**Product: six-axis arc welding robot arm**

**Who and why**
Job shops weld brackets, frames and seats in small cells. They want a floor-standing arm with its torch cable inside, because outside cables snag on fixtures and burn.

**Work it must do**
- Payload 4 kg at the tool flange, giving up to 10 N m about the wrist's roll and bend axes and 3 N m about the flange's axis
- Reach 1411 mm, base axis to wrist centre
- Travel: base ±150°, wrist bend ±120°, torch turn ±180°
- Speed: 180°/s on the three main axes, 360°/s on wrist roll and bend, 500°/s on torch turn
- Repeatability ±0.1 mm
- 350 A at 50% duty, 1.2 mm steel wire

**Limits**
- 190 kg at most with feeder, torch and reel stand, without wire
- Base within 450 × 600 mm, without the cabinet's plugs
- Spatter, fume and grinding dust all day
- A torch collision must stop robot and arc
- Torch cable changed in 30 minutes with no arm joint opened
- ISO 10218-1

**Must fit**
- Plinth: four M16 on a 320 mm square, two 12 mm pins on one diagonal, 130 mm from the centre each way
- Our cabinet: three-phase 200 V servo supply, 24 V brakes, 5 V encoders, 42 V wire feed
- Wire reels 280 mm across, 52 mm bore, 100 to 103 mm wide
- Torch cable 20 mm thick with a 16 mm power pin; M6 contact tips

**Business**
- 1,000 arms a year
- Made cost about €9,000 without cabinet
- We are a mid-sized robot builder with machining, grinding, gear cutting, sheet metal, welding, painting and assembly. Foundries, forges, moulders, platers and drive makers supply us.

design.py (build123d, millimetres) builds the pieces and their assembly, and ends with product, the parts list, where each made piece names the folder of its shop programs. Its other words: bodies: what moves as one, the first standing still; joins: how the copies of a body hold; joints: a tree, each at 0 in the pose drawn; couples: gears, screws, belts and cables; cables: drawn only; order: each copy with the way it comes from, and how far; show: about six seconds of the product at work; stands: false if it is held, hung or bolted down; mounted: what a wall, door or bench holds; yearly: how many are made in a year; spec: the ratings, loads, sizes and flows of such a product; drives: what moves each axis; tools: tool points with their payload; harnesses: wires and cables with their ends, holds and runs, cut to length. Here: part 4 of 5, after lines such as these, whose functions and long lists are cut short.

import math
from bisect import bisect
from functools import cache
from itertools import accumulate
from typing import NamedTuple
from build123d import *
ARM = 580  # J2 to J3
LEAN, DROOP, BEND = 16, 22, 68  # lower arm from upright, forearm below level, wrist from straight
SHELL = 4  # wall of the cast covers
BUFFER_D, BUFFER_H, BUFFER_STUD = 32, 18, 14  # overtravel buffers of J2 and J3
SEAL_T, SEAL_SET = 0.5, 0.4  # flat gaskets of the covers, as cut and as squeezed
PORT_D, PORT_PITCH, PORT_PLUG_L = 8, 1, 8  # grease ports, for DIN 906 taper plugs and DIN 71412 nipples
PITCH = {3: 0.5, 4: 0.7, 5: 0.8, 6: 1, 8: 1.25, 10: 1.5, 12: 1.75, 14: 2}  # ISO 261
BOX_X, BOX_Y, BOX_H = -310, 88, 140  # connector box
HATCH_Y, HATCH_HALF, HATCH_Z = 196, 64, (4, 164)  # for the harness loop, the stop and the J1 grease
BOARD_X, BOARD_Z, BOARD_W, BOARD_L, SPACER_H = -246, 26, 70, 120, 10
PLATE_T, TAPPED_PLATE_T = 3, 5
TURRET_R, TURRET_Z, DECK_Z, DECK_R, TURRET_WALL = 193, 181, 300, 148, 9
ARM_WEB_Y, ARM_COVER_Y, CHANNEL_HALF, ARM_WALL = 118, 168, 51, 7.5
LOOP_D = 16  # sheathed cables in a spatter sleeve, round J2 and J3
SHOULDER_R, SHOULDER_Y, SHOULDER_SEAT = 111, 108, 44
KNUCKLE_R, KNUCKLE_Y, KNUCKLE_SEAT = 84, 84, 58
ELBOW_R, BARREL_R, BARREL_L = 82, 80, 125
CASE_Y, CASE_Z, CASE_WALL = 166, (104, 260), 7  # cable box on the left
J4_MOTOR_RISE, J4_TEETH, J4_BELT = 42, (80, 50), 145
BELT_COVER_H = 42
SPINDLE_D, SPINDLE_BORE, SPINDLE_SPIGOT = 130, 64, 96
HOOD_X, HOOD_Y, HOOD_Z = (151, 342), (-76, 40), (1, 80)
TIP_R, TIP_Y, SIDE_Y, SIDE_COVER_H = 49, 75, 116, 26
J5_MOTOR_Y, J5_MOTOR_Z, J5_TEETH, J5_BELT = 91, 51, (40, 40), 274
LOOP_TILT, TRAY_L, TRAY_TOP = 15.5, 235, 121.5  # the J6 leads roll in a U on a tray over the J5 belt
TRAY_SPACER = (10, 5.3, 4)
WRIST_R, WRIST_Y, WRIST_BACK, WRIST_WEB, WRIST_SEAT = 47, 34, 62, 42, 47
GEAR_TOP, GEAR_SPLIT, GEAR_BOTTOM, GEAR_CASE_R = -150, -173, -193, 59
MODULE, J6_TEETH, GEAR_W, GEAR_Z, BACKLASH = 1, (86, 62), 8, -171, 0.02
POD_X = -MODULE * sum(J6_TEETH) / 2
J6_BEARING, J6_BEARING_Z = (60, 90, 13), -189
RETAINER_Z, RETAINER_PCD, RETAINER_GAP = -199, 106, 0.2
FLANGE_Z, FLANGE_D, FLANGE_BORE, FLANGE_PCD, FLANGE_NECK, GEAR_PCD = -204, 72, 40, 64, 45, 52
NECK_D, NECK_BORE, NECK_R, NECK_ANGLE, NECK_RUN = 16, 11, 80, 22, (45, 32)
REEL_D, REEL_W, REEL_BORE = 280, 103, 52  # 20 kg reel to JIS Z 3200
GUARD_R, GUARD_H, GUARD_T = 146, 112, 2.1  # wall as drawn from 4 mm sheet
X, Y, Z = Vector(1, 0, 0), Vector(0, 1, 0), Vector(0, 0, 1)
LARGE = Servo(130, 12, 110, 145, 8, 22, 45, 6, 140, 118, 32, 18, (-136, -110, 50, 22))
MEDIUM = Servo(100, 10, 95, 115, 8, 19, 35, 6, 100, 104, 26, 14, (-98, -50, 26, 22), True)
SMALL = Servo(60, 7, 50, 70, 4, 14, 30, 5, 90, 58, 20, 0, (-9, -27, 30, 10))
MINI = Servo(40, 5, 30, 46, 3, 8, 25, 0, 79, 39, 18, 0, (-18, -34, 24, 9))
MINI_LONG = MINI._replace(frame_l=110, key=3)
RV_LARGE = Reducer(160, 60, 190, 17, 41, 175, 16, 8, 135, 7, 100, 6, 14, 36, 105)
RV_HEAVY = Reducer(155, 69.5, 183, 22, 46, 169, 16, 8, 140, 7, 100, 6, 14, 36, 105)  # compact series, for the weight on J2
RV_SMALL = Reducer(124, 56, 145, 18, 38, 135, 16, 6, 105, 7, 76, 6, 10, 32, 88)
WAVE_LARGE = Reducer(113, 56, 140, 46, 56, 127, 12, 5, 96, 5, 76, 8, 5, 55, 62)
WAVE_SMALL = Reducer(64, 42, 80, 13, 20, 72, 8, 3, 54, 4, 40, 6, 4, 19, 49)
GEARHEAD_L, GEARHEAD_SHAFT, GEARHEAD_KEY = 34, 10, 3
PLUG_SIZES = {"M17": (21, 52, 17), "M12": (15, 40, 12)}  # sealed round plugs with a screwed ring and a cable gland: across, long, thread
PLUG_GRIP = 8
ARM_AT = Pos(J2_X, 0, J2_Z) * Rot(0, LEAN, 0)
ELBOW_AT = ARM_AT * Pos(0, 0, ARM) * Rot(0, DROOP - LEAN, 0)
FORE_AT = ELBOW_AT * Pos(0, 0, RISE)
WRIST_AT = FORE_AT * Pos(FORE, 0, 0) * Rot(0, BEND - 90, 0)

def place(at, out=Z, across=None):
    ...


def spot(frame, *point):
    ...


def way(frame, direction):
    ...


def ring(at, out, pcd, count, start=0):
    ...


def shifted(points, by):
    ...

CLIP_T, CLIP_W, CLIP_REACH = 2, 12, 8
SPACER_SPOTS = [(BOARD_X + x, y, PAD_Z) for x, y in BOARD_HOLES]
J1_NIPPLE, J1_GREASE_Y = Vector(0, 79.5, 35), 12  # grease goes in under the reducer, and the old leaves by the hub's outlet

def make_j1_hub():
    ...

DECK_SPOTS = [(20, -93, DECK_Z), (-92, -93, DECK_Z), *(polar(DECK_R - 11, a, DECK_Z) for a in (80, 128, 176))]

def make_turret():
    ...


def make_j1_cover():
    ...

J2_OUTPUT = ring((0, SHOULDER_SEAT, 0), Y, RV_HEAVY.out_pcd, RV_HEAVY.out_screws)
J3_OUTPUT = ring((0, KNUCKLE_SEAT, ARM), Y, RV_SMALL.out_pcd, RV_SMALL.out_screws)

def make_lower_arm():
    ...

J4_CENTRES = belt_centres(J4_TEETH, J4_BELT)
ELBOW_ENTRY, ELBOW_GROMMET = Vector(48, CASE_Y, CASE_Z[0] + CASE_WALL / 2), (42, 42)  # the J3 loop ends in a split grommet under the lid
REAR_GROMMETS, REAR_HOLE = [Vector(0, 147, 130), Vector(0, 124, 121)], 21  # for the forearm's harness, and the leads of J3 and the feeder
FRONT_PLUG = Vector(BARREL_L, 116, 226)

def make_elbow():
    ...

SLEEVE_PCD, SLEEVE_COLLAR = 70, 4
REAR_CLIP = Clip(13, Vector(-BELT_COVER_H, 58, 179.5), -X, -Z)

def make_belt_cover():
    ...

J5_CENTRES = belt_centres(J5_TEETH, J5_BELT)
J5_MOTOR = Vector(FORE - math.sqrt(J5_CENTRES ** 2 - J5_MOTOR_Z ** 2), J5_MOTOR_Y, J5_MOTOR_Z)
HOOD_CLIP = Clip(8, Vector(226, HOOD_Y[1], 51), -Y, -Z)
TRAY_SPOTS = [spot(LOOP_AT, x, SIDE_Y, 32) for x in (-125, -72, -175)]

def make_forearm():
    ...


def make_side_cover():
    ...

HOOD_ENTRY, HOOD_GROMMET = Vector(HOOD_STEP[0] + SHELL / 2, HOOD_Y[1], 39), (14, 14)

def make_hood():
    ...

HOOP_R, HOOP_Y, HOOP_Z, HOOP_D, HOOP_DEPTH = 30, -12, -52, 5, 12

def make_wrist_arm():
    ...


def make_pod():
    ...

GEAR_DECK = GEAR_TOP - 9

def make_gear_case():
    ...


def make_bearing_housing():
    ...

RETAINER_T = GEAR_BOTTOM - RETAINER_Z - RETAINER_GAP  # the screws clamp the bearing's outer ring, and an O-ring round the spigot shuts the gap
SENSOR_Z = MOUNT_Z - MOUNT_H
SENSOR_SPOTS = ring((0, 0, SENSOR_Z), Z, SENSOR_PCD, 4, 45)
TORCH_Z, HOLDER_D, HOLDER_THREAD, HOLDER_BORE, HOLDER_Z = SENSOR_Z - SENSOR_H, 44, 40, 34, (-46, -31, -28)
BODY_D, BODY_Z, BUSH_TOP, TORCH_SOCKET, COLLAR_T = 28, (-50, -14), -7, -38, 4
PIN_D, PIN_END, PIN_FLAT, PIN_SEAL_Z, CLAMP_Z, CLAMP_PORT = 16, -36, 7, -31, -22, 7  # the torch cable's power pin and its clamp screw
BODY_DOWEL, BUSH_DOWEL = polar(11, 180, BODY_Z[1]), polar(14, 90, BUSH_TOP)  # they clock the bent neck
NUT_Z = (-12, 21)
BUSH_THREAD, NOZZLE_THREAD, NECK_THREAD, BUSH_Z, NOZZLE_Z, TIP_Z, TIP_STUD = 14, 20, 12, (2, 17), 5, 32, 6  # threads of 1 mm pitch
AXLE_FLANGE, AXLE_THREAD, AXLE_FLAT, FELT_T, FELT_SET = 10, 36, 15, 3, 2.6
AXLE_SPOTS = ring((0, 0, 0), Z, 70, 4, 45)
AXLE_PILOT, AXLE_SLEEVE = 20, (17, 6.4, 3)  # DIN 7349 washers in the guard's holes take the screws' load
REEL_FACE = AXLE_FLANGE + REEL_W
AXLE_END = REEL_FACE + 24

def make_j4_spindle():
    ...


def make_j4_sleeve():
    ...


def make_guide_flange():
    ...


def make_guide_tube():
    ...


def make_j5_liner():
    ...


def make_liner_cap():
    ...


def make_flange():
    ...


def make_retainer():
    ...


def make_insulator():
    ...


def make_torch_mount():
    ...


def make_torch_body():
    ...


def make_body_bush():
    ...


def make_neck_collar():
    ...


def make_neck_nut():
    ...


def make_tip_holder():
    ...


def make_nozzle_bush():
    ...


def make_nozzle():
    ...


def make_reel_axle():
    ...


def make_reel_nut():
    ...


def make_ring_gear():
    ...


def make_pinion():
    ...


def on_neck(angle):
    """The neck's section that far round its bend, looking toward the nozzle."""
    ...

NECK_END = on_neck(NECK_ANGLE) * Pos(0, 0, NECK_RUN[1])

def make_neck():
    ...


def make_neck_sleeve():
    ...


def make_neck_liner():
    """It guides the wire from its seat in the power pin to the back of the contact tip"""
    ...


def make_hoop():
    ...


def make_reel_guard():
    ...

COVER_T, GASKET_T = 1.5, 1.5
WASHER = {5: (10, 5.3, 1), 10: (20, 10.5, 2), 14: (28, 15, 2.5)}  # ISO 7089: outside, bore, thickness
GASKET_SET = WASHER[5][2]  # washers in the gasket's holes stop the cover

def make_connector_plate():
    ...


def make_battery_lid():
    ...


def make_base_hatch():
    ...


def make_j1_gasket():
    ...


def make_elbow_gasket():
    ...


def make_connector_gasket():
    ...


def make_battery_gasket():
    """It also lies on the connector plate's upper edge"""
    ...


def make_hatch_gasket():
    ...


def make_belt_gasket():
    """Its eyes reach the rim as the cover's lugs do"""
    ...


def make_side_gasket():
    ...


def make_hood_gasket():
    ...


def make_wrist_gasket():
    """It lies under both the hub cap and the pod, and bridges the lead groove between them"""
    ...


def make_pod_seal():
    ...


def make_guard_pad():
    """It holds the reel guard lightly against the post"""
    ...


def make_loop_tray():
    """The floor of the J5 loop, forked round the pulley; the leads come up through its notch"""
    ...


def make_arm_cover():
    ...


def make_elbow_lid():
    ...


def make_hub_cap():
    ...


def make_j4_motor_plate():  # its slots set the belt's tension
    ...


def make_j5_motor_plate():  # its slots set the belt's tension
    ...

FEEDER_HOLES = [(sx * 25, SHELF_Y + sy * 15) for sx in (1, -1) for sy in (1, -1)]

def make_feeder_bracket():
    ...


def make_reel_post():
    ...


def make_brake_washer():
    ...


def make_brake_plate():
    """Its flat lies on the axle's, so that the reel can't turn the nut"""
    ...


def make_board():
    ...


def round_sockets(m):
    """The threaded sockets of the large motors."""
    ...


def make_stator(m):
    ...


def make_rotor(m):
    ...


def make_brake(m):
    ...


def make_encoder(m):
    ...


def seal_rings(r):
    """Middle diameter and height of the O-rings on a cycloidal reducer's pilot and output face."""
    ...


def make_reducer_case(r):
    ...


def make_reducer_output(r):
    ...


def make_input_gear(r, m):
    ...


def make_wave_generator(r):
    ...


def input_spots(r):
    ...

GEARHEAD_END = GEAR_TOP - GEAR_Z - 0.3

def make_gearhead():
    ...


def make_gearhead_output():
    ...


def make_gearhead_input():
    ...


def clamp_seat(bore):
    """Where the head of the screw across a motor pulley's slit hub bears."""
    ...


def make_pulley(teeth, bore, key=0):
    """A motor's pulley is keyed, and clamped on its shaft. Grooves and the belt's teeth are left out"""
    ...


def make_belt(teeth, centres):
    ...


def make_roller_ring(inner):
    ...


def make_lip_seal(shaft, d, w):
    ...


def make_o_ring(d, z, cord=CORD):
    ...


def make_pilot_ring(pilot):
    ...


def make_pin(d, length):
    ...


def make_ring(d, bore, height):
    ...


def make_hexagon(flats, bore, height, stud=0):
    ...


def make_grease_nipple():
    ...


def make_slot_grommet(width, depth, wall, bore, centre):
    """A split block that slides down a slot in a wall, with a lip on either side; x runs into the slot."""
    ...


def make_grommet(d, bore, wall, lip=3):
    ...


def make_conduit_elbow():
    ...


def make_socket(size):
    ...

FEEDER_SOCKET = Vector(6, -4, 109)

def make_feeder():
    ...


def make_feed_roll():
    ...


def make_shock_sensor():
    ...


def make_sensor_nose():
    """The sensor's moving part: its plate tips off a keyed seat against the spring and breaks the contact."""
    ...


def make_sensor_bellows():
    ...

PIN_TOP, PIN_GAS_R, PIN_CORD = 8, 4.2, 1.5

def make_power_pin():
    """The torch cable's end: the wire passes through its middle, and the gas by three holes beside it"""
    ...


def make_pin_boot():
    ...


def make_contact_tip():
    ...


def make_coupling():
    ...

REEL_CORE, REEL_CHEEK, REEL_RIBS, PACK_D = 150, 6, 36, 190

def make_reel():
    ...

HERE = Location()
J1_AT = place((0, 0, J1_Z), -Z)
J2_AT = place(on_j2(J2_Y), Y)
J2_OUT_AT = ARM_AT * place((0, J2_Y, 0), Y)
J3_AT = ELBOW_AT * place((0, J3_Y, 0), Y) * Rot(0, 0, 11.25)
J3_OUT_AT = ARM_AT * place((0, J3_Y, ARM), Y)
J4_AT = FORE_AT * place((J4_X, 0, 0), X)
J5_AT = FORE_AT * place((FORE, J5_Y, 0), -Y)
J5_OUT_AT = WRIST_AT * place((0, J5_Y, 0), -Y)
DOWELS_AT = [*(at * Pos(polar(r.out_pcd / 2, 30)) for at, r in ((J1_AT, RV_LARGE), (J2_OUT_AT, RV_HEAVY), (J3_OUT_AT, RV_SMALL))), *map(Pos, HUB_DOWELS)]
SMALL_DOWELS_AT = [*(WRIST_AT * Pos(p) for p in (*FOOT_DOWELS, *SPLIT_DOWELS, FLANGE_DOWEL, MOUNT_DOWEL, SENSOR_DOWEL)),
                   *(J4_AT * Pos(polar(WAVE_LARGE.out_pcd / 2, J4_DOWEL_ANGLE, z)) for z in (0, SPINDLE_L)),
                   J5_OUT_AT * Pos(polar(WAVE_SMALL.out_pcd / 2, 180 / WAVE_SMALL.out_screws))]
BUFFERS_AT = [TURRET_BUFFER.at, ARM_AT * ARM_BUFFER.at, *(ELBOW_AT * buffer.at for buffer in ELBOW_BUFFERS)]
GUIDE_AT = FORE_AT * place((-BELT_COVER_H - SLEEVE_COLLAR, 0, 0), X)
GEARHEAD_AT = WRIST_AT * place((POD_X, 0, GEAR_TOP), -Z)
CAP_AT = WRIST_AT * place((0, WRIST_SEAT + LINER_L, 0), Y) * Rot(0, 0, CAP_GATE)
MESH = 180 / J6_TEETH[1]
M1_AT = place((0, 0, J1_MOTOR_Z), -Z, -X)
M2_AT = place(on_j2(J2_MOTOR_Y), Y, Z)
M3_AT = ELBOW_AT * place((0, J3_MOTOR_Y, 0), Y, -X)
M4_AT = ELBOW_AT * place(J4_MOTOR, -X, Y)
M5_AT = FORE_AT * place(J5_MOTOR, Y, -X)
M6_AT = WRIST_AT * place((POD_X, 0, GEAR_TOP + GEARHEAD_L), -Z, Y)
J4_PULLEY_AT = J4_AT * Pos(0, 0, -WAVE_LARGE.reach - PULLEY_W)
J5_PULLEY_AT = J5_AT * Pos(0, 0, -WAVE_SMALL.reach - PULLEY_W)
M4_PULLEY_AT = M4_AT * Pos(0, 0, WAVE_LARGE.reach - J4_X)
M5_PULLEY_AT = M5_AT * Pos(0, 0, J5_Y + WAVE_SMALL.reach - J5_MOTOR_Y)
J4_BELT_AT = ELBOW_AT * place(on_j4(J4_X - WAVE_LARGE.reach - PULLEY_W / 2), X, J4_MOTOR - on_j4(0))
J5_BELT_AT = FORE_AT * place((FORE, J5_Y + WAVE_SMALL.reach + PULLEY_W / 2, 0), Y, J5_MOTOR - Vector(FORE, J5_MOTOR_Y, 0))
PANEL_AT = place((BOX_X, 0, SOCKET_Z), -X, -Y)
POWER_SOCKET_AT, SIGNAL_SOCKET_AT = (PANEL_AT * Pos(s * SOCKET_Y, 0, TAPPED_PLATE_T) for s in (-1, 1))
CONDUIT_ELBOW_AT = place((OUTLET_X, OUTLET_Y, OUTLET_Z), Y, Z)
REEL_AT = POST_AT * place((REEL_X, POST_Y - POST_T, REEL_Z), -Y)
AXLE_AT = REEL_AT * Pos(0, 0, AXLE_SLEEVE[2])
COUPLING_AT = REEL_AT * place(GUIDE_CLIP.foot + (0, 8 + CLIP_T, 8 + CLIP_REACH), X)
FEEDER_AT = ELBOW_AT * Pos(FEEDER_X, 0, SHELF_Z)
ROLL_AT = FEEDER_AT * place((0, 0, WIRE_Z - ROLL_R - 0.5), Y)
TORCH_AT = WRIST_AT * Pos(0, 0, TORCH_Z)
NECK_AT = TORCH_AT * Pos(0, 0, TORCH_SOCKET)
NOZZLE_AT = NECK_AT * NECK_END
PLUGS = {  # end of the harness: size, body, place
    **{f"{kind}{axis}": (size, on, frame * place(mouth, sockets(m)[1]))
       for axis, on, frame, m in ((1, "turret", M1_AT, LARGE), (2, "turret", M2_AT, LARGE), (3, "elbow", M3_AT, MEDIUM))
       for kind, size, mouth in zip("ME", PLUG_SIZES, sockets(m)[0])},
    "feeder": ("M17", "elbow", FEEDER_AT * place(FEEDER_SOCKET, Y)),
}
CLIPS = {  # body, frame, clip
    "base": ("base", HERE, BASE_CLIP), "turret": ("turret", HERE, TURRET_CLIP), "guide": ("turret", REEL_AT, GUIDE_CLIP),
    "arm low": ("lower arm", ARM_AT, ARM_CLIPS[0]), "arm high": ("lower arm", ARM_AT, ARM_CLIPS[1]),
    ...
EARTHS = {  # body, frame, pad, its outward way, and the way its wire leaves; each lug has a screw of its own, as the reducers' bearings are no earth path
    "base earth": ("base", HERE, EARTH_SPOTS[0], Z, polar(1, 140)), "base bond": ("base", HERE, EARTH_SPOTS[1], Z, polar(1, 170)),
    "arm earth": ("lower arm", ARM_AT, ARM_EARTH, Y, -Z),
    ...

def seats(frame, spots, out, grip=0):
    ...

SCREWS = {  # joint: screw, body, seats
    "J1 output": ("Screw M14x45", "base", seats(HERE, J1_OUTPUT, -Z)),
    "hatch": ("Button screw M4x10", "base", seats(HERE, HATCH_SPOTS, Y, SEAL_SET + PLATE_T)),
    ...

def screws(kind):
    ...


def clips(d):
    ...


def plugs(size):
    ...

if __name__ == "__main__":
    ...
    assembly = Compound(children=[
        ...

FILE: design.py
        place((0, HATCH_Y + SEAL_T, 0), -Y) * make_hatch_gasket(),  # Hatch gasket-1
        place((0, HATCH_Y + SEAL_SET + PLATE_T, 0), -Y) * make_base_hatch(),  # Base hatch-1
        *[Pos(p) * make_hexagon(5.5, 3, SPACER_H, 6) for p in SPACER_SPOTS],  # Board spacer
        Pos(BOARD_X, 0, BOARD_Z) * make_board(),  # Battery board-1
        *[frame * place(pad, out) * make_ring(*WASHER[5]) for _, frame, pad, out, _ in EARTHS.values()],  # Earth washer
        PANEL_AT * Pos(0, 0, -SEAL_SET) * make_connector_gasket(),  # Connector gasket-1
        PANEL_AT * make_connector_plate(),  # Connector plate-1
        POWER_SOCKET_AT * make_socket("10B"),  # Power socket-1
        SIGNAL_SOCKET_AT * make_socket("6B"),  # Signal socket-1
        Pos(0, 0, BOX_H) * make_battery_gasket(),  # Battery gasket-1
        Pos(0, 0, BOX_H + SEAL_SET) * make_battery_lid(),  # Battery lid-1
        *[at * Pos(0, 0, -12) * make_pin(10, 24) for at in DOWELS_AT],  # Dowel 10x24
        J1_AT * make_reducer_case(RV_LARGE),  # Main reducer case-1
        J1_AT * make_reducer_output(RV_LARGE),  # Main reducer carrier-1
        M1_AT * Pos(0, 0, RV_LARGE.reach) * make_input_gear(RV_LARGE, LARGE),  # Main reducer input gear-1
        M1_AT * make_pilot_ring(LARGE.pilot),  # O-ring 110x1.5-1
        J1_AT * make_o_ring(*seal_rings(RV_LARGE)[0]),  # O-ring 155x3-1
        J1_AT * make_o_ring(*seal_rings(RV_LARGE)[1]),  # O-ring 47x3-1
        HERE * make_j1_hub(),  # J1 hub-1
        M1_AT * make_stator(LARGE),  # Main motor stator-1
        M1_AT * make_rotor(LARGE),  # Main motor rotor-1
        M1_AT * make_brake(LARGE),  # Main motor brake-1
        M1_AT * make_encoder(LARGE),  # Main motor encoder-1
        HERE * make_turret(),  # Turret-1
        Pos(0, 0, DECK_Z) * make_j1_gasket(),  # J1 gasket-1
        *[seat * make_ring(*WASHER[5]) for seat in seats(HERE, DECK_SPOTS, Z)],  # Washer M5
        Pos(0, 0, DECK_Z + GASKET_SET) * make_j1_cover(),  # J1 cover-1
        CONDUIT_ELBOW_AT * make_conduit_elbow(),  # Conduit elbow-1
        J2_AT * make_reducer_case(RV_HEAVY),  # J2 reducer case-1
        J2_OUT_AT * make_reducer_output(RV_HEAVY),  # J2 reducer carrier-1
        M2_AT * Pos(0, 0, RV_HEAVY.reach) * make_input_gear(RV_HEAVY, LARGE),  # J2 reducer input gear-1
        M2_AT * make_pilot_ring(LARGE.pilot),  # O-ring 110x1.5-2
        J2_AT * make_o_ring(*seal_rings(RV_HEAVY)[0]),  # O-ring 150x3-1
        J2_OUT_AT * make_o_ring(*seal_rings(RV_HEAVY)[1]),  # O-ring 47x3-2
        M2_AT * make_stator(LARGE),  # Main motor stator-2
        M2_AT * make_rotor(LARGE),  # Main motor rotor-2
        M2_AT * make_brake(LARGE),  # Main motor brake-2
        M2_AT * make_encoder(LARGE),  # Main motor encoder-2
        ARM_AT * make_lower_arm(),  # Lower arm-1
        *[seat * make_ring(*WASHER[14]) for seat in seats(ARM_AT, J2_OUTPUT, Y)],  # Washer M14
        *[seat * make_ring(*WASHER[10]) for seat in seats(ARM_AT, J3_OUTPUT, Y)],  # Washer M10
        *[seat * make_grease_nipple() for seat in seats(ARM_AT, [(0, SHOULDER_SEAT, 0), (0, KNUCKLE_SEAT, ARM)], Y) + seats(HERE, [J1_NIPPLE], Y)],  # Grease nipple
        ARM_AT * place((0, ARM_COVER_Y + COVER_T, 0), -Y) * make_arm_cover(),  # Arm cover-1
        J3_AT * make_reducer_case(RV_SMALL),  # J3 reducer case-1
        J3_OUT_AT * make_reducer_output(RV_SMALL),  # J3 reducer carrier-1
        M3_AT * Pos(0, 0, RV_SMALL.reach) * make_input_gear(RV_SMALL, MEDIUM),  # J3 reducer input gear-1
        M3_AT * make_pilot_ring(MEDIUM.pilot),  # O-ring 95x1.5-1
        J3_AT * make_o_ring(*seal_rings(RV_SMALL)[0]),  # O-ring 119x3-1
        J3_OUT_AT * make_o_ring(*seal_rings(RV_SMALL)[1]),  # O-ring 43x3-1
        M3_AT * make_stator(MEDIUM),  # J3 motor stator-1
        M3_AT * make_rotor(MEDIUM),  # J3 motor rotor-1
        M3_AT * make_brake(MEDIUM),  # J3 motor brake-1
        M3_AT * make_encoder(MEDIUM),  # J3 motor encoder-1
        ELBOW_AT * make_elbow(),  # Elbow housing-1
        ELBOW_AT * place((0, CASE_Y + SEAL_T, 0), -Y) * make_elbow_gasket(),  # Elbow gasket-1
        ELBOW_AT * place((0, CASE_Y + SEAL_SET + PLATE_T, 0), -Y) * make_elbow_lid(),  # Elbow lid-1
        ELBOW_AT * place(REAR_GROMMETS[0], X) * make_grommet(REAR_HOLE, REAR_CLIP.d, 10, 1.5),  # Grommet-1
        ELBOW_AT * place(REAR_GROMMETS[1], X) * make_grommet(REAR_HOLE, 9, 10, 1.5),  # Small grommet-1
        ELBOW_AT * place(ELBOW_ENTRY, Z, -Y) * make_slot_grommet(*ELBOW_GROMMET, CASE_WALL + 3, LOOP_D, ELBOW_GROMMET[1] / 2),  # Conduit grommet-1
        ELBOW_AT * place(FRONT_PLUG, -X) * make_grommet(25, 0, 8),  # Blanking plug-1
        J4_AT * make_reducer_case(WAVE_LARGE),  # J4 reducer case-1
        J4_AT * make_reducer_output(WAVE_LARGE),  # J4 reducer output-1
        J4_AT * make_wave_generator(WAVE_LARGE),  # J4 wave generator-1
        M4_AT * make_stator(SMALL),  # J4 motor stator-1
        M4_AT * make_rotor(SMALL),  # J4 motor rotor-1
        M4_AT * make_brake(SMALL),  # J4 motor brake-1
        M4_AT * make_encoder(SMALL),  # J4 motor encoder-1
        M4_AT * make_j4_motor_plate(),  # J4 motor plate-1
        M4_PULLEY_AT * make_pulley(J4_TEETH[1], SMALL.shaft, SMALL.key),  # J4 motor pulley-1
        J4_PULLEY_AT * make_pulley(J4_TEETH[0], WAVE_LARGE.bore),  # J4 input pulley-1
        J4_BELT_AT * make_belt(J4_TEETH, J4_CENTRES),  # J4 belt-1
        ELBOW_AT * place((-SEAL_T, 0, 0), X) * make_belt_gasket(),  # Belt gasket-1
        ELBOW_AT * make_belt_cover(),  # Belt cover-1
        FORE_AT * place((-BELT_COVER_H, 0, 0), X) * make_j4_sleeve(),  # J4 sleeve-1
        GUIDE_AT * make_guide_flange(),  # Guide flange-1
        GUIDE_AT * Pos(0, 0, -SLEEVE_COLLAR) * make_guide_tube(),  # Guide tube-1
        FORE_AT * place((BARREL_L - 1, 0, 0), -X) * make_lip_seal(SPINDLE_D, SPINDLE_D + 15, 8),  # J4 seal-1
        J4_AT * make_j4_spindle(),  # J4 spindle-1
        FORE_AT * make_forearm(),  # Forearm-1
        FORE_AT * place((0, TRAY_TOP, 0), -Y) * make_loop_tray(),  # Loop tray-1
        *[seat * make_ring(*TRAY_SPACER) for seat in seats(FORE_AT, TRAY_SPOTS, Y)],  # Tray spacer
        FORE_AT * place((0, SIDE_Y + SEAL_T, 0), -Y) * make_side_gasket(),  # Side gasket-1
        FORE_AT * Pos(0, SEAL_SET, 0) * make_side_cover(),  # Side cover-1
        FORE_AT * place((0, HOOD_Y[1], 0), -Y) * make_hood_gasket(),  # Hood gasket-1
        FORE_AT * place(HOOD_ENTRY - Y * SEAL_SET, X, -Y) * make_slot_grommet(*HOOD_GROMMET, SHELL + 1, HOOD_CLIP.d, HOOD_CLIP.d / 2 + CLIP_T - SEAL_SET),  # Hood grommet-1
        FORE_AT * Pos(0, -SEAL_SET, 0) * make_hood(),  # Hood-1
        J5_AT * make_reducer_case(WAVE_SMALL),  # J5 reducer case-1
        J5_OUT_AT * make_reducer_output(WAVE_SMALL),  # J5 reducer output-1
        J5_AT * make_wave_generator(WAVE_SMALL),  # J5 wave generator-1
        M5_AT * make_stator(MINI_LONG),  # J5 motor stator-1
        M5_AT * make_rotor(MINI_LONG),  # J5 motor rotor-1
        M5_AT * make_brake(MINI_LONG),  # J5 motor brake-1
        M5_AT * make_encoder(MINI_LONG),  # J5 motor encoder-1
        FORE_AT * place(J5_MOTOR, Y) * make_j5_motor_plate(),  # J5 motor plate-1
        M5_PULLEY_AT * make_pulley(J5_TEETH[1], MINI_LONG.shaft, MINI_LONG.key),  # J5 motor pulley-1
        J5_PULLEY_AT * make_pulley(J5_TEETH[0], WAVE_SMALL.bore),  # J5 input pulley-1
        J5_BELT_AT * make_belt(J5_TEETH, J5_CENTRES),  # J5 belt-1
        WRIST_AT * make_wrist_arm(),  # Wrist arm-1
        WRIST_AT * place((0, WRIST_SEAT, 0), Y) * make_j5_liner(),  # J5 liner-1
        CAP_AT * make_liner_cap(),  # Liner cap-1
        WRIST_AT * place((0, WRIST_Y, 0), -Y) * make_wrist_gasket(),  # Wrist gasket-1
        WRIST_AT * place((0, WRIST_Y - SEAL_SET, 0), -Y) * make_hub_cap(),  # Hub cap-1
        WRIST_AT * Pos(0, HOOP_Y, HOOP_Z) * make_hoop(),  # Cable hoop-1
        WRIST_AT * Pos(0, 0, GEAR_TOP) * make_pod_seal(),  # Pod seal-1
        WRIST_AT * Pos(0, -SEAL_SET, 0) * make_pod(),  # Motor pod-1
        M6_AT * make_stator(MINI),  # J6 motor stator-1
        M6_AT * make_rotor(MINI),  # J6 motor rotor-1
        M6_AT * make_brake(MINI),  # J6 motor brake-1
        M6_AT * make_encoder(MINI),  # J6 motor encoder-1
        GEARHEAD_AT * make_gearhead(),  # Gearhead case-1
        M6_AT * Pos(0, 0, GEARHEAD_L) * make_gearhead_input(),  # Gearhead input-1
        GEARHEAD_AT * Rot(0, 0, -MESH) * make_gearhead_output(),  # Gearhead output-1
        WRIST_AT * Pos(POD_X, 0, GEAR_Z) * Rot(0, 0, MESH) * make_pinion(),  # J6 pinion-1
        WRIST_AT * Pos(POD_X, 0, GEAR_Z - 1) * make_ring(14, 4.3, 1),  # Pinion washer-1
        WRIST_AT * Pos(0, 0, GEAR_Z) * make_ring_gear(),  # J6 ring gear-1
        WRIST_AT * make_gear_case(),  # Gear case-1
        WRIST_AT * make_bearing_housing(),  # Bearing housing-1
        WRIST_AT * Pos(0, 0, J6_BEARING_Z) * make_roller_ring(inner=False),  # J6 bearing outer ring-1
        WRIST_AT * Pos(0, 0, J6_BEARING_Z) * make_roller_ring(inner=True),  # J6 bearing inner ring-1
        WRIST_AT * Pos(0, 0, RETAINER_Z) * make_retainer(),  # Bearing retainer-1
        WRIST_AT * Pos(0, 0, RETAINER_Z + RETAINER_T) * make_pilot_ring(J6_BEARING[1]),  # O-ring 90x1.5-1
        GEARHEAD_AT * make_pilot_ring(MINI.pilot),  # O-ring 30x1.5-1
        WRIST_AT * place((0, 0, GEAR_DECK + 7), -Z) * make_lip_seal(FLANGE_NECK, FLANGE_NECK + 10, 7),  # J6 upper seal-1
        WRIST_AT * Pos(0, 0, RETAINER_Z) * make_lip_seal(FLANGE_D, FLANGE_D + 12, 7),  # J6 lower seal-1
        WRIST_AT * make_flange(),  # Flange-1
        *[at * Pos(0, 0, -6) * make_pin(4, 12) for at in SMALL_DOWELS_AT],  # Dowel 4x12
        WRIST_AT * make_insulator(),  # Insulating disc-1
        WRIST_AT * make_torch_mount(),  # Torch mount-1
        WRIST_AT * Pos(0, 0, SENSOR_Z) * make_shock_sensor(),  # Shock sensor-1
        WRIST_AT * Pos(0, 0, SENSOR_Z) * make_sensor_bellows(),  # Shock sensor bellows-1
        TORCH_AT * make_sensor_nose(),  # Shock sensor nose-1
        TORCH_AT * make_body_bush(),  # Body bush-1
        *[TORCH_AT * Pos(p - Z * 5) * make_pin(3, 10) for p in (BUSH_DOWEL, BODY_DOWEL)],  # Dowel 3x10
        TORCH_AT * make_torch_body(),  # Torch body-1
        TORCH_AT * make_power_pin(),  # Power pin-1
        TORCH_AT * make_pin_boot(),  # Power pin boot-1
        TORCH_AT * make_o_ring(PIN_D - 0.8 * PIN_CORD, PIN_SEAL_Z, PIN_CORD),  # O-ring 13x1.5-1
        TORCH_AT * place((HOLDER_D / 2, 0, CLAMP_Z), -X) * make_grommet(CLAMP_PORT, 0, 5),  # Clamp plug-1
        NECK_AT * make_neck(),  # Torch neck-1
        NECK_AT * make_neck_sleeve(),  # Neck sleeve-1
        NECK_AT * make_neck_liner(),  # Neck liner-1
        TORCH_AT * Pos(0, 0, BODY_Z[0]) * make_neck_collar(),  # Neck collar-1
        TORCH_AT * Pos(0, 0, BODY_Z[0]) * make_neck_nut(),  # Neck nut-1
        NOZZLE_AT * make_tip_holder(),  # Tip holder-1
        NOZZLE_AT * make_nozzle_bush(),  # Nozzle bush-1
        NOZZLE_AT * make_nozzle(),  # Nozzle-1
        NOZZLE_AT * Pos(0, 0, TIP_Z) * make_contact_tip(),  # Contact tip-1
        ELBOW_AT * make_feeder_bracket(),  # Feeder bracket-1
        FEEDER_AT * make_feeder(),  # Wire feeder-1
        ROLL_AT * make_feed_roll(),  # Feed roll-1
        REEL_AT * make_reel_post(),  # Reel post-1
        REEL_AT * make_reel_guard(),  # Reel guard-1
        *[REEL_AT * Pos(p) * make_ring(*AXLE_SLEEVE) for p in AXLE_SPOTS],  # Axle sleeve
        REEL_AT * Pos(0, 0, GUARD_T) * make_guard_pad(),  # Guard pad-1
        AXLE_AT * make_reel_axle(),  # Reel axle-1
        AXLE_AT * Pos(0, 0, AXLE_FLANGE) * make_reel(),  # Reel-1
        AXLE_AT * Pos(0, 0, AXLE_FLANGE + REEL_CHEEK) * make_ring(PACK_D, REEL_CORE, REEL_W - 2 * REEL_CHEEK),  # Welding wire-1
        AXLE_AT * Pos(0, 0, REEL_FACE) * make_brake_washer(),  # Brake washer-1
        AXLE_AT * Pos(0, 0, REEL_FACE + FELT_SET) * make_brake_plate(),  # Brake plate-1
        AXLE_AT * Pos(0, 0, REEL_FACE + FELT_SET + PLATE_T) * make_reel_nut(),  # Reel nut-1
        COUPLING_AT * make_coupling(),  # Conduit coupling-1
        *plugs("M17"),  # Plug M17
        *plugs("M12"),  # Plug M12
        *clips(6),  # Clip 6
        *clips(8),  # Clip 8
        *clips(10),  # Clip 10
        *clips(13),  # Clip 13
        *clips(16),  # Clip 16
        *clips(18),  # Clip 18
        *clips(20),  # Clip 20
        *clips(21),  # Clip 21
        *screws("Button screw M3x8"),  # Button screw M3x8
        *screws("Button screw M4x10"),  # Button screw M4x10
        *screws("Button screw M4x16"),  # Button screw M4x16
        *screws("Screw M3x6"),  # Screw M3x6
        *screws("Screw M3x8"),  # Screw M3x8
        *screws("Screw M3x12"),  # Screw M3x12
        *screws("Screw M3x14"),  # Screw M3x14
        *screws("Screw M3x16"),  # Screw M3x16
        *screws("Screw M4x8"),  # Screw M4x8
        *screws("Screw M4x10"),  # Screw M4x10
        *screws("Screw M4x12"),  # Screw M4x12
        *screws("Screw M4x14"),  # Screw M4x14
        *screws("Screw M4x16"),  # Screw M4x16
        *screws("Screw M4x20"),  # Screw M4x20
        *screws("Screw M4x30"),  # Screw M4x30
        *screws("Screw M4x35"),  # Screw M4x35
        *screws("Screw M5x8"),  # Screw M5x8
        *screws("Screw M5x12"),  # Screw M5x12
        *screws("Screw M5x14"),  # Screw M5x14
        *screws("Screw M5x16"),  # Screw M5x16
        *screws("Screw M5x20"),  # Screw M5x20
        *screws("Screw M5x55"),  # Screw M5x55
        *screws("Screw M5x110"),  # Screw M5x110
        *screws("Screw M6x16"),  # Screw M6x16
        *screws("Screw M6x30"),  # Screw M6x30
        *screws("Screw M6x55"),  # Screw M6x55
        *screws("Screw M6x60"),  # Screw M6x60
        *screws("Screw M8x20"),  # Screw M8x20
        *screws("Screw M8x25"),  # Screw M8x25
        *screws("Screw M8x30"),  # Screw M8x30
        *screws("Screw M8x40"),  # Screw M8x40
        *screws("Screw M10x35"),  # Screw M10x35
        *screws("Screw M14x45"),  # Screw M14x45
        *screws("Set screw M6x6"),  # Set screw M6x6
        *screws("Taper plug M8x8"),  # Taper plug M8x8
    ])


# ================================================================ pieces
CREAM, BLUE, BLACK = "#efe5c4 paint", "#56678a paint", "#1c1c22 paint"
A356, BAR, STEEL, LAMINATE = "aluminium A356", "aluminium 6061-T6", "mild steel S235", "phenolic laminate"


def thread(d, start, end, male=False, pitch=None):
    return {"male": male, "d": d, "pitch": pitch or PITCH[d], "from": list(start), "to": list(end)}


def taps(spots, out, d, depth):
    return [thread(d, p, Vector(p) - out * depth) for p in spots]


def bought(name, material, finish, grams, threads=None, **more):
    return {"bought": name, "material": material, "finish": finish, "grams": grams, **({"threads": threads} if threads else {}), **more}


def servo(name, m, rating, grams, finish=BLACK):
    unit = f"AC servomotor 200 V {rating}, {m.square} flange, with 24 V spring brake and 17-bit absolute encoder"
    return {f"{name} stator": bought(unit, "electrical steel M270-35A", finish, round(0.6 * grams), [thread(d, p, p + out * PLUG_GRIP, True, 1) for p, out, d in round_sockets(m)]),
            f"{name} rotor": bought(unit, "steel C45", "bright steel", round(0.2 * grams), m.square >= 100 and taps([(0, 0, m.shaft_l)], Z, 6, 16)),
            f"{name} brake": bought(unit, "steel C45", "zinc steel", round(0.15 * grams)),
            f"{name} encoder": bought(unit, "PBT-GF30", "#1c1c22 plastic", round(0.05 * grams))}


def output_taps(r):
    return taps(ring((0, 0, 0), Z, r.out_pcd, r.out_screws), Z, r.out_screw, 1.3 * r.out_screw + 5)


def cycloidal(name, r, unit, grams):
    return {f"{name} case": bought(unit, "alloy steel 42CrMo4", "grey steel", round(0.38 * grams)),
            f"{name} carrier": bought(unit, "alloy steel 42CrMo4", "bright steel", round(0.59 * grams), output_taps(r)),
            f"{name} input gear": bought(unit, "case-hardening steel 16MnCr5", "bright steel", round(0.03 * grams))}


def strain_wave(name, r, unit, grams):
    return {f"{name} reducer case": bought(unit, "alloy steel 42CrMo4", "grey steel", round(0.58 * grams)),
            f"{name} reducer output": bought(unit, "bearing steel 100Cr6", "bright steel", round(0.3 * grams), output_taps(r)),
            f"{name} wave generator": bought(unit, "alloy steel 42CrMo4", "bright steel", round(0.12 * grams), taps(input_spots(r), -Z, 3, 5))}


MADE = {
    "Base": ("cast iron", BLUE), "J1 hub": ("cast iron", "grey steel"),
    **{name: (A356, CREAM) for name in ("Turret", "J1 cover", "Lower arm", "Elbow housing", "Belt cover", "Forearm", "Side cover", "Hood", "Wrist arm", "Motor pod")},
    **{name: (BAR, CREAM) for name in ("Gear case", "Bearing housing", "Bearing retainer")},
    **{name: ("aluminium 5052-H32", CREAM) for name in ("Arm cover", "Elbow lid", "Hub cap")},
    **{name: ("structural steel S355", CREAM) for name in ("Feeder bracket", "Reel post")}, "Cable hoop": ("spring steel", CREAM),
    "Connector plate": (STEEL, BLUE), "Battery lid": (STEEL, BLUE), "J4 motor plate": (STEEL, "zinc steel"), "J5 motor plate": (STEEL, "zinc steel"),
    "J1 gasket": ("foam", "black rubber"), "Brake washer": ("felt", "grey felt"), "Battery board": ("FR4", "green plastic"),
    "J4 spindle": ("aluminium 7075-T6", "aluminium"), "J4 sleeve": ("acetal (POM)", "black plastic"), "J5 liner": (BAR, "aluminium"),
    "J6 pinion": ("alloy steel 42CrMo4", "bright steel"), "J6 ring gear": ("alloy steel 42CrMo4", "bright steel"),
    "Flange": ("alloy steel 42CrMo4", "blackened steel"), "Insulating disc": (LAMINATE, "black plastic"), "Torch mount": (BAR, "#1d2238 paint"),
    "Torch body": ("brass C360", "brass"), "Neck nut": ("brass C360", "nickel"), "Torch neck": ("copper", "copper"), "Neck collar": (LAMINATE, "brown plastic"),
    "Tip holder": ("brass C360", "brass"), "Body bush": (LAMINATE, "brown plastic"), "Nozzle": ("copper", "nickel"),
    "Reel guard": ("PC", "clear"), "Reel axle": (BAR, "aluminium"), "Reel nut": ("acetal (POM)", "#8d8672 plastic"), "Brake plate": (STEEL, "zinc steel"),
    "Base hatch": (STEEL, BLUE), "Stop pin": ("structural steel S355", "blackened steel"), "Liner cap": ("acetal (POM)", "black plastic"),
    "Guide flange": (BAR, "aluminium"), "Guide tube": (LAMINATE, "black plastic"),
    "Loop tray": ("aluminium 5052-H32", "aluminium"), "Pod seal": ("foam", "black rubber"), "Guard pad": ("foam", "black rubber"),
    **{f"{name} gasket": ("rubber NBR", "black rubber") for name in ("Elbow", "Side", "Hood", "Wrist", "Connector", "Battery", "Hatch", "Belt")},
}
CAST_T6 = ("Turret", "Lower arm", "Elbow housing", "Forearm", "Wrist arm")  # the foundry solution treats, quenches and ages the links before any cut
THREADS = {
    "Neck nut": [thread(HOLDER_THREAD, (0, 0, NUT_Z[1]), (0, 0, 0), pitch=1.5)],
    "Torch neck": [thread(NECK_THREAD, NECK_END.position, spot(NECK_END, 0, 0, -NECK_THREAD), pitch=1)],
    "Tip holder": [thread(6, (0, 0, TIP_Z), (0, 0, 24)), thread(BUSH_THREAD, (0, 0, BUSH_Z[1]), (0, 0, 4.5), True, 1), thread(NECK_THREAD, (0, 0, -9), (0, 0, -2.5), True, 1)],
    "Nozzle": [thread(NOZZLE_THREAD, (0, 0, 8), (0, 0, 18), pitch=1)],
    "Reel axle": [thread(AXLE_THREAD, (0, 0, AXLE_END), (0, 0, REEL_FACE), True, 2)],
    "Reel nut": [thread(AXLE_THREAD, (0, 0, 0), (0, 0, 18), pitch=2)],
}
GEARHEAD = "strain wave gearbox 11, 50 to 1, 3.5 N m, for a 40 flange motor"
FEEDER = "wire feed gear motor 42 V 100 W with rolls and gas valve, insulated from its foot, for 0.8 to 1.2 wire"
ROLLER_BEARING = "crossed roller bearing 60 x 90 x 13, split outer ring, 24.3 kN"
WIRE_REEL = "welding wire 1.2 on a 280 reel, part used"
SHOCK_SENSOR = "hollow torch shock sensor, break contact 24 V; its spring-seated nose trips at 1 degree and gives 6 degrees or 5 mm"
POWER_PIN = "power pin 16 of a coaxial torch cable, 350 A, crimped on, with its moulded boot"
STANDARD = {"Screw": "ISO4762", "Button screw": "ISO7380", "Set screw": "ISO4026"}

PIECES = {
    **{name: {"folder": name.lower().replace(" ", "_"), "material": material, "finish": finish, **({"threads": THREADS[name]} if name in THREADS else {})}
       for name, (material, finish) in MADE.items()},
    **servo("Main motor", LARGE, "1000 W, 4.8 N m at 2000 rpm, 14 N m peak, 5000 rpm at most", 7400),
    **servo("J3 motor", MEDIUM, "600 W, 1.9 N m at 3000 rpm, 5.7 N m peak, 5000 rpm at most", 4200, "#27365e paint"),
    **servo("J4 motor", SMALL, "150 W, 0.48 N m at 3000 rpm, 1.44 N m peak, 6000 rpm at most", 1300),
    **servo("J5 motor", MINI_LONG, "150 W, 0.48 N m at 3000 rpm, 1.44 N m peak, 6000 rpm at most", 800),
    **servo("J6 motor", MINI, "50 W, 0.16 N m at 3000 rpm, 0.48 N m peak, 6000 rpm at most", 600),
    **cycloidal("Main reducer", RV_LARGE, "cycloidal reducer 40 with spur stage and main bearings, 121 to 1, 412 N m", 9300),
    **cycloidal("J2 reducer", RV_HEAVY, "compact cycloidal reducer 60 with spur stage and main bearings, 121 to 1, 600 N m", 8900),
    **cycloidal("J3 reducer", RV_SMALL, "cycloidal reducer 20 with spur stage and main bearings, 121 to 1, 167 N m", 4700),
    **strain_wave("J4", WAVE_LARGE, "strain wave reducer, large-bore hollow unit 32, 50 to 1, 43 N m, bore 55", 3000),
    **strain_wave("J5", WAVE_SMALL, "strain wave reducer, short hollow unit 17, 80 to 1, 22 N m, bore 19", 950),
    "Gearhead case": bought(GEARHEAD, BAR, "aluminium", 110, [t for z, out in ((0, Z), (-GEARHEAD_L, -Z)) for t in taps(ring((0, 0, z), Z, MINI.pcd, 4, 45), out, 3, 9)]),
    "Gearhead input": bought(GEARHEAD, "alloy steel 42CrMo4", "bright steel", 50),
    "Gearhead output": bought(GEARHEAD, "alloy steel 42CrMo4", "bright steel", 45, taps([(0, 0, GEARHEAD_END)], Z, 4, 10)),
    **{f"{axis} {side} pulley": bought(f"timing pulley HTD 3M, {n} teeth, 9 mm belt, " + ("clamping hub with keyway" if side == "motor" else "bored and drilled to order"), BAR, "aluminium", n,
                                       side == "motor" and taps([clamp_seat(m.shaft) - Y * 3.9], Y, 3, 10))
       for axis, teeth, m in (("J4", J4_TEETH, SMALL), ("J5", J5_TEETH, MINI)) for side, n in zip(("input", "motor"), teeth)},
    **{f"{axis} belt": bought(f"timing belt HTD 3M, 9 wide, endless, {n} teeth", "rubber", "black rubber", round(0.06 * n), flexible=True)
       for axis, n in (("J4", J4_BELT), ("J5", J5_BELT))},
    "J6 bearing outer ring": bought(ROLLER_BEARING, "bearing steel 100Cr6", "bright steel", 160),
    "J6 bearing inner ring": bought(ROLLER_BEARING, "bearing steel 100Cr6", "bright steel", 140),
    **{name: bought(f"radial shaft seal {size}", "rubber NBR", "black rubber", grams)
       for name, size, grams in (("J4 seal", "130 x 145 x 8", 35), ("J6 upper seal", "45 x 55 x 7", 8), ("J6 lower seal", "72 x 84 x 7", 15))},
    **{f"O-ring {d}x3": bought(f"O-ring {d} x 3 NBR 70", "rubber NBR", "black rubber", round(d / 36, 1)) for d in (155, 150, 119, 47, 43)},
    **{f"O-ring {d}x1.5": bought(f"O-ring {d} x 1.5 NBR 70", "rubber NBR", "black rubber", 0.7) for d in (LARGE.pilot, MEDIUM.pilot, J6_BEARING[1])},
    **{f"Washer M{d}": {"bought": f"ISO7089 M{d}"} for d in WASHER},
    "Stop pad": bought("urethane tube 24 x 19.5, 60 long, 90 Shore A", "TPU", "#c9a23a plastic", 10),
    "Buffer": bought("urethane buffer 32 x 18, 90 Shore A, on a steel base with an M8 stud", "TPU", "black rubber", 32, [thread(8, (0, 0, 0), (0, 0, -BUFFER_STUD), True)]),
    "J1 dust seal": bought("self-adhesive felt sealing strip 4 x 2, 1160 long", "felt", "grey felt", 4),
    **{f"Plug {size}": bought(f"round plug {size}, {rating}, IP67, with cable gland", "zinc", "#2a2a2e paint", grams, [thread(PLUG_SIZES[size][2], (0, 0, 0), (0, 0, PLUG_GRIP + 1), pitch=1)])
       for size, rating, grams in (("M17", "6 poles, 630 V 14 A", 55), ("M12", "screened, 8 poles, 30 V 2 A", 25))},
    "Board spacer": bought("hexagon standoff M3 x 10, male and female", "brass C360", "brass", 2,
                           [thread(3, (0, 0, 0), (0, 0, -6), True), thread(3, (0, 0, SPACER_H), (0, 0, 3))]),
    "Power socket": bought("heavy-duty bulkhead socket 10B, 42 poles, 250 V 10 A", "aluminium A380", "grey paint", 250),
    "Signal socket": bought("heavy-duty bulkhead socket 6B, 24 poles, 50 V 5 A", "aluminium A380", "grey paint", 190),
    "Conduit elbow": bought("flanged cable elbow 90 degrees with a 16 mm gland, split, IP66", "PA6", "black plastic", 60),
    "Grommet": bought("split rubber cable bush 13 x 21", "rubber NBR", "black rubber", 4),
    "Small grommet": bought("split rubber cable bush 9 x 21", "rubber NBR", "black rubber", 5),
    "Conduit grommet": bought("split slide-in grommet 42 x 42, bore 16", "TPE", "black rubber", 24),
    "Hood grommet": bought("split slide-in grommet 14 x 14, for 7 to 8", "TPE", "black rubber", 2),
    "Blanking plug": bought("rubber blanking plug 25", "rubber NBR", "black rubber", 7),
    "Grease nipple": bought("grease nipple DIN 71412 A M8 x 1", "steel C45", "zinc steel", 5, [thread(PORT_D, (0, 0, 0), (0, 0, -6), True, PORT_PITCH)]),
    "Dowel 10x24": {"bought": "ISO2338 10x24"}, "Dowel 4x12": {"bought": "ISO2338 4x12"}, "Dowel 3x10": {"bought": "ISO2338 3x10"},
    "Earth washer": bought("serrated lock washer DIN 6798 A 5.3, for an earth lug", "spring steel", "zinc steel", 0.5),
    "O-ring 30x1.5": bought("O-ring 30 x 1.5 NBR 70", "rubber NBR", "black rubber", 0.2),
    "O-ring 13x1.5": bought("O-ring 13 x 1.5 FKM 75", "rubber FKM", "black rubber", 0.2),
    "Pinion washer": bought("shaft end washer 4.3 x 14 x 1", "steel C45", "zinc steel", 1),
    "Axle sleeve": bought("thick washer DIN 7349 6.4 x 17 x 3", STEEL, "zinc steel", 4.6),
    "Tray spacer": bought("spacer sleeve 5.3 x 10 x 4", STEEL, "zinc steel", 1.8),
    "Shock sensor": bought(SHOCK_SENSOR, BAR, "#31508f paint", 440, taps(shifted(SENSOR_SPOTS, -Z * SENSOR_Z), Z, 4, 10)),
    "Shock sensor nose": bought(SHOCK_SENSOR, BAR, "aluminium", 160, [thread(HOLDER_THREAD, (0, 0, HOLDER_Z[0]), (0, 0, HOLDER_Z[1]), True, 1.5)]),
    "Shock sensor bellows": bought(SHOCK_SENSOR, "rubber CR", "#31508f plastic", 20),
    "Power pin": bought(POWER_PIN, "brass C360", "brass", 62), "Power pin boot": bought(POWER_PIN, "rubber EPDM", "black rubber", 3),
    "Clamp plug": bought("silicone blanking plug 7", "silicone", "black rubber", 1),
    "Neck sleeve": bought("silicone-coated glass-fibre sleeving 16 x 1.5, 4 kV, spatter-proof", "silicone", "#4a4642 plastic", 10),
    "Neck liner": bought("spiral steel neck liner 1.8 x 4.5 for 1.0 to 1.2 wire, cut to length", "spring steel", "bright steel", 11, flexible=True),
    "Nozzle bush": bought("nozzle insulator 350 A, ceramic between brass thread sleeves M14 x 1 and M20 x 1", "ceramic", "white ceramic", 14,
                          [thread(NOZZLE_THREAD, (0, 0, BUSH_Z[1]), (0, 0, NOZZLE_Z), True, 1), thread(BUSH_THREAD, (0, 0, BUSH_Z[1]), (0, 0, NOZZLE_Z), pitch=1)]),
    "Contact tip": bought("contact tip M6 for 1.2 wire", "copper", "copper", 9, [thread(6, (0, 0, 0), (0, 0, -6), True)]),
    "Wire feeder": bought(FEEDER, "aluminium A380", "aluminium", 3400,
                          taps([(x, y, 0) for x, y in FEEDER_HOLES], -Z, 6, 12) + [thread(17, FEEDER_SOCKET, FEEDER_SOCKET + Y * PLUG_GRIP, True, 1)]),
    "Feed roll": bought(FEEDER, "tool steel O1", "bright steel", 140),
    "Reel": bought(WIRE_REEL, "PS", "#efe8d0 plastic", 900), "Welding wire": bought(WIRE_REEL, STEEL, "copper", 5500),
    "Conduit coupling": bought("quick coupling for wire conduit", "brass C360", "nickel", 70),
    **{f"Clip {c.d}": bought(f"cushioned P-clip {c.d}, M5", STEEL, "zinc steel", c.d // 2 + 4) for _, _, c in CLIPS.values()},
    **{kind: {"bought": f"{STANDARD[kind.split(' M')[0]]} M{kind.split(' M')[1]}", "finish": "blackened steel"} for kind, _, _ in SCREWS.values() if kind.startswith(tuple(STANDARD))},
    "Taper plug M8x8": bought("hexagon socket pipe plug DIN 906 M8 x 1, taper thread coated with sealant", "steel C45", "blackened steel", 2,
                              [thread(PORT_D, (0, 0, 0), (0, 0, -PORT_PLUG_L), True, PORT_PITCH)]),
}


# ================================================================ bodies and joints
def numbered(groups):
    """The copies' names of each group, counted as the assembly lists them."""
    last, names = {}, {}
    for group, (kind, count) in groups.items():
        names[group] = [f"{kind}-{last.get(kind, 0) + k + 1}" for k in range(count)]
        last[kind] = last.get(kind, 0) + count
    return names


SCREW_NAMES = numbered({group: (kind, len(spots)) for group, (kind, _, spots) in SCREWS.items()})
CLIP_NAMES = {name: copy for name, (copy,) in numbered({name: (f"Clip {clip.d}", 1) for name, (_, _, clip) in CLIPS.items()}).items()}
PLUG_NAMES = {name: copy for name, (copy,) in numbered({name: (f"Plug {size}", 1) for name, (size, _, _) in PLUGS.items()}).items()}
EARTH_WASHERS = {name: f"Earth washer-{k}" for k, name in enumerate(EARTHS, 1)}
WASHER_NAMES = numbered({d: (f"Washer M{d}", len(spots)) for d, spots in ((5, DECK_SPOTS), (10, J3_OUTPUT), (14, J2_OUTPUT))})
MOTORS = {1: ("Main motor", 1), 2: ("Main motor", 2), 3: ("J3 motor", 1), 4: ("J4 motor", 1), 5: ("J5 motor", 1), 6: ("J6 motor", 1)}


def motor(axis, *parts):
    name, copy = MOTORS[axis]
    return [f"{name} {part}-{copy}" for part in parts or ("stator", "brake", "encoder")]


def first(*names):
    return [name if name[0] == "@" or name.rpartition("-")[2].isdigit() else f"{name}-1" for name in names]


def several(name, *numbers):
    return [f"{name}-{k}" for k in numbers]


BODIES = {
    "base": first("Base", "Stop pad", *several("Board spacer", 1, 2, 3, 4), "Battery board", "Connector plate", "Power socket", "Signal socket",
                  "Battery lid", "Dowel 10x24", "Main reducer carrier", "O-ring 47x3", "Stop pin", "J1 dust seal", "Base hatch", "Grease nipple-3",
                  "Connector gasket", "Battery gasket", "Hatch gasket"),
    "turret": first("Turret", "J1 hub", "Main reducer case", "J2 reducer case", "O-ring 155x3", "O-ring 150x3", *motor(1), *motor(2), "J1 gasket", "J1 cover",
                    "Conduit elbow", "Reel post", "Reel guard", "Reel axle", "Brake washer", "Brake plate", "Reel nut", "Conduit coupling",
                    *several("O-ring 110x1.5", 1, 2), *several("Dowel 10x24", 4, 5), *WASHER_NAMES[5], "Buffer-1", *several("Axle sleeve", 1, 2, 3, 4), "Guard pad"),
    "lower arm": first("Lower arm", "Arm cover", "J2 reducer carrier-1", "O-ring 47x3-2", "J3 reducer carrier", "O-ring 43x3",
                       *several("Dowel 10x24", 2, 3), *several("Grease nipple", 1, 2), *WASHER_NAMES[14], *WASHER_NAMES[10], "Buffer-2"),
    "elbow": first("Elbow housing", "Elbow lid", "Grommet", "Blanking plug", "J3 reducer case", "O-ring 119x3", "O-ring 95x1.5", *motor(3), *motor(4), "J4 motor plate",
                   "J4 reducer case", "J4 belt", "Belt cover", "J4 sleeve", "J4 seal", "Feeder bracket", "Wire feeder", "Guide flange", "Guide tube", *several("Buffer", 3, 4),
                   "Small grommet", "Conduit grommet", "Elbow gasket", "Belt gasket"),
    "forearm": first("Forearm", "J4 spindle", "J4 reducer output", "Side cover", "Hood", *motor(5), "J5 motor plate", "J5 reducer case", "J5 belt",
                     *several("Dowel 4x12", 8, 9), "Loop tray", *several("Tray spacer", 1, 2, 3), "Side gasket", "Hood gasket", "Hood grommet"),
    "wrist": first("Wrist arm", "J5 reducer output", "J5 liner", "Hub cap", "Cable hoop", "Motor pod", *motor(6), "Gearhead case", "Gear case", "Bearing housing",
                   "J6 bearing outer ring", "Bearing retainer", "J6 upper seal", "J6 lower seal", *several("Dowel 4x12", 1, 2, 3, 4, 10), "Liner cap",
                   "O-ring 90x1.5", "O-ring 30x1.5", "Wrist gasket", "Pod seal"),
    "flange": first("Flange", "J6 ring gear", "J6 bearing inner ring", *several("Dowel 4x12", 5, 6, 7), "Insulating disc", "Torch mount", "Shock sensor", "Shock sensor nose",
                    "Shock sensor bellows", "Body bush", *several("Dowel 3x10", 1, 2), "Torch body", "Power pin", "Power pin boot", "O-ring 13x1.5", "Clamp plug",
                    "Torch neck", "Neck sleeve", "Neck liner", "Neck collar", "Neck nut", "Tip holder", "Nozzle bush", "Nozzle", "Contact tip"),
    "J1 rotor": first(*motor(1, "rotor"), "Main reducer input gear-1"), "J2 rotor": first(*motor(2, "rotor"), "J2 reducer input gear-1"),
    "J3 rotor": first(*motor(3, "rotor"), "J3 reducer input gear"),
    "J4 input": first("J4 wave generator", "J4 input pulley"), "J4 rotor": first(*motor(4, "rotor"), "J4 motor pulley"),
    "J5 input": first("J5 wave generator", "J5 input pulley"), "J5 rotor": first(*motor(5, "rotor"), "J5 motor pulley"),
    "J6 pinion": first("J6 pinion", "Gearhead output", "Pinion washer"), "J6 rotor": first(*motor(6, "rotor"), "Gearhead input"),
    "feed roll": first("Feed roll"), "reel": first("Reel", "Welding wire"),
}
for group, (_, on, _) in SCREWS.items():
    BODIES[on] += SCREW_NAMES[group]
for group, (on, _, _) in CLIPS.items():
    BODIES[on].append(CLIP_NAMES[group])
for group, (_, on, _) in PLUGS.items():
    BODIES[on].append(PLUG_NAMES[group])
for group, (on, *_) in EARTHS.items():
    BODIES[on].append(EARTH_WASHERS[group])


def hinge(name, on, moves, frame, axis=Z, travel=None, drawn=0, **more):
    """travel is counted from the axis's own zero, at which drawn is 0."""
    limits = {"range": [end - drawn for end in travel]} if travel else {}
    return {"name": name, "type": "hinge", "on": on, "moves": moves, "at": list(frame.position), "axis": list(way(frame, axis)), **limits, **more}


JOINTS = [
    hinge("J1", "base", "turret", HERE, Z, (-170, 170)),
    hinge("J2", "turret", "lower arm", J2_AT, Z, (-90, 155), LEAN),
    hinge("J3", "lower arm", "elbow", J3_AT, Z, (-120, 75), DROOP - LEAN),
    hinge("J4", "elbow", "forearm", J4_AT, Z, (-155, 155)),
    hinge("J5", "forearm", "wrist", J5_AT, -Z, (-135, 135), BEND),
    hinge("J6", "wrist", "flange", WRIST_AT * Pos(0, 0, J6_BEARING_Z), -Z, (-205, 205)),
    hinge("J1 rotor", "turret", "J1 rotor", M1_AT), hinge("J2 rotor", "turret", "J2 rotor", M2_AT), hinge("J3 rotor", "elbow", "J3 rotor", M3_AT),
    hinge("J4 input", "elbow", "J4 input", J4_AT), hinge("J4 rotor", "elbow", "J4 rotor", M4_AT, -Z),
    hinge("J5 input", "forearm", "J5 input", J5_AT, -Z), hinge("J5 rotor", "forearm", "J5 rotor", M5_AT),
    hinge("J6 pinion", "wrist", "J6 pinion", GEARHEAD_AT), hinge("J6 rotor", "wrist", "J6 rotor", M6_AT),
    hinge("wire feed", "elbow", "feed roll", ROLL_AT),
    hinge("reel", "turret", "reel", AXLE_AT, holds_by=["Brake washer-1", "Reel-1"]),  # the wire that the feeder pulls turns it
]
COUPLES = [
    {"follows": "J1 rotor", "drive": "J1", "ratio": -121, "between": first("Main reducer input gear", "Main reducer carrier"), "unit": True},
    {"follows": "J2 rotor", "drive": "J2", "ratio": 121, "between": ["J2 reducer input gear-1", "J2 reducer carrier-1"], "unit": True},
    {"follows": "J3 rotor", "drive": "J3", "ratio": -121, "between": first("J3 reducer input gear", "J3 reducer carrier"), "unit": True},
    *[couple for j, ratio in (("J4", -50), ("J5", -80)) for couple in (
        {"follows": f"{j} input", "drive": j, "ratio": ratio, "between": first(f"{j} wave generator", f"{j} reducer output"), "unit": True},
        {"follows": f"{j} rotor", "drive": f"{j} input", "between": first(f"{j} motor pulley", f"{j} input pulley"), "belt": f"{j} belt-1"})],
    {"follows": "J6 pinion", "drive": "J6", "ratio": -J6_TEETH[0] / J6_TEETH[1], "between": first("J6 pinion", "J6 ring gear")},
    {"follows": "J6 rotor", "drive": "J6 pinion", "ratio": -50, "between": first("Gearhead input", "Gearhead output"), "unit": True},
]
# Each rating is the lesser of the reducer's, and the motor's times the ratio at 80% (cycloidal) or 70% (strain wave).
# Speeds are those of fast moves between seams: the motors then turn at 4235 (J1 to J3), 5600 (J4, J5) and 5895 rpm (J6).
DRIVES = [{"joint": f"J{axis}", "by": motor(axis, "stator", "rotor"), "rated": rated, "peak": peak, "speed": speed, "brake": True}
          for axis, rated, peak, speed in ((1, 412, 1029, 210), (2, 464, 1355, 210), (3, 167, 412, 210), (4, 26, 80, 420), (5, 22, 43, 420), (6, 4.7, 11, 510))]
DRIVES.append({"joint": "wire feed", "by": first("Wire feeder", "Feed roll"), "rated": 3.5, "peak": 7, "speed": 1050, "brake": False})


# ================================================================ order of assembly
def put(*names, out=None, travel=60, **more):
    return {"put": first(*names), **({"from": list(out), "travel": travel} if out else {}), **more}


def fasten(group, travel=None):
    kind, _, spots = SCREWS[group]
    return put(*SCREW_NAMES[group], out=way(spots[0], Z), travel=travel or int(kind.split("x")[1]) + 20)


def clip_on(name):
    _, frame, clip = CLIPS[name]
    return [put(CLIP_NAMES[name], out=way(frame, clip.out), travel=40), fasten(f"{name} clip")]


def earth_on(name):
    _, frame, _, out, _ = EARTHS[name]
    return [put(EARTH_WASHERS[name], out=way(frame, out), travel=40), fasten(name)]


def plug_in(*names):
    return put(*(PLUG_NAMES[name] for name in names), out=way(PLUGS[names[0]][2], Z), travel=12)


def plug_in_behind(axis, frame):
    """A main motor's plugs go in beside its terminal box, and then back onto their sockets."""
    return [put(PLUG_NAMES[f"{kind}{axis}"], path=[list(way(frame, move)) for move in (Z * (PLUG_GRIP + 1), side * 24, -Z * 150)]) for kind, side in zip("ME", (Y, -Y))]


def over_neck(name, z):
    """A ring comes round the neck's bend to this height on the torch."""
    stops = [spot(TORCH_AT, 0, 0, z), *((NECK_AT * on_neck(NECK_ANGLE * k / 3)).position for k in range(4)), spot(NOZZLE_AT, 0, 0, 50)]
    return put(name, path=[list(b - a) for a, b in zip(stops, stops[1:])])


def buffer_on(number):
    return put(f"Buffer-{number}", out=way(BUFFERS_AT[number - 1], Z), travel=30)


def bench(name, *steps):
    return {"group": name, "steps": list(steps)}


def whole_motor(axis):
    return motor(axis, "stator", "rotor", "brake", "encoder")


def main_reducer(axis, reducer, rings, out):
    """A cycloidal reducer goes in from its output side."""
    j = f"J{axis}"
    return [bench(f"{j} reducer", put(f"{reducer} case", f"{reducer} carrier"),
                  put(f"O-ring {rings[0]}", out=-out), put(f"O-ring {rings[1]}", out=out), put(f"Dowel 10x24-{axis}", out=out)),
            put(f"@{j} reducer", out=out, travel=150), fasten(f"{j} case"), fasten(f"{j} plugs")]


def main_motor(axis, reducer, copy, m, out, **way_in):
    """A motor goes in with the input gear on its shaft, and comes out so while the joint stays together."""
    j = f"J{axis}"
    return [bench(f"{j} motor", put(*whole_motor(axis)), put(f"O-ring {m.pilot}x1.5-{copy}", out=out), put(f"{reducer} input gear", out=out), fasten(f"{j} gear")),
            put(f"@{j} motor", **(way_in or {"out": -out, "travel": 200})), fasten(f"{j} motor", 200)]


def belt_drive(axis, out):
    j = f"J{axis}"
    return [bench(f"{j} motor", put(f"{j} motor plate"), put(*whole_motor(axis), out=-out), fasten(f"{j} motor"), put(f"{j} motor pulley", out=out), fasten(f"{j} hub clamp")),
            put(f"@{j} motor", out=out, travel=160), fasten(f"{j} plate"), put(f"{j} input pulley", out=out), fasten(f"{j} pulley"),
            put(f"{j} belt", in_place="wound")]  # the endless belt is rolled over the rims with the plate slid in, and then tensioned


AHEAD, ABOVE, DOWN_NECK = way(FORE_AT, X), way(FORE_AT, Z), way(NOZZLE_AT, Z)
ORDER = [
    put("Base"), put("Stop pin", out=Z, travel=180), put("Stop pad", out=Z, travel=150), put("Grease nipple-3", out=Y), put("J1 dust seal", out=Z),
    put(*several("Board spacer", 1, 2, 3, 4), out=Z, travel=150), put("Battery board", out=Z, travel=150), fasten("board"),
    put("Connector gasket", out=-X), put("Connector plate", out=-X), fasten("connector plate"), put("Power socket", "Signal socket", out=-X), fasten("sockets"),
    *clip_on("base"), *earth_on("base earth"), *earth_on("base bond"),
    bench("turret", put("J1 hub"), *main_reducer(1, "Main reducer", ("155x3", "47x3-1"), -Z), fasten("J1 outlet"), put(*several("Dowel 10x24", 4, 5), out=Z),
          put("Turret", out=Z, travel=200), fasten("hub"), buffer_on(1), *clip_on("turret")),  # the clip is closed while the turret hangs over the base
    put("@turret", out=Z, travel=200), fasten("J1 output"), *main_motor(1, "Main reducer", 1, LARGE, -Z, path=[[0, 0, 62], [-22, 0, 0], [0, 0, 220]]),
    *plug_in_behind(1, M1_AT), *clip_on("drum"), fasten("J2 outlet"),
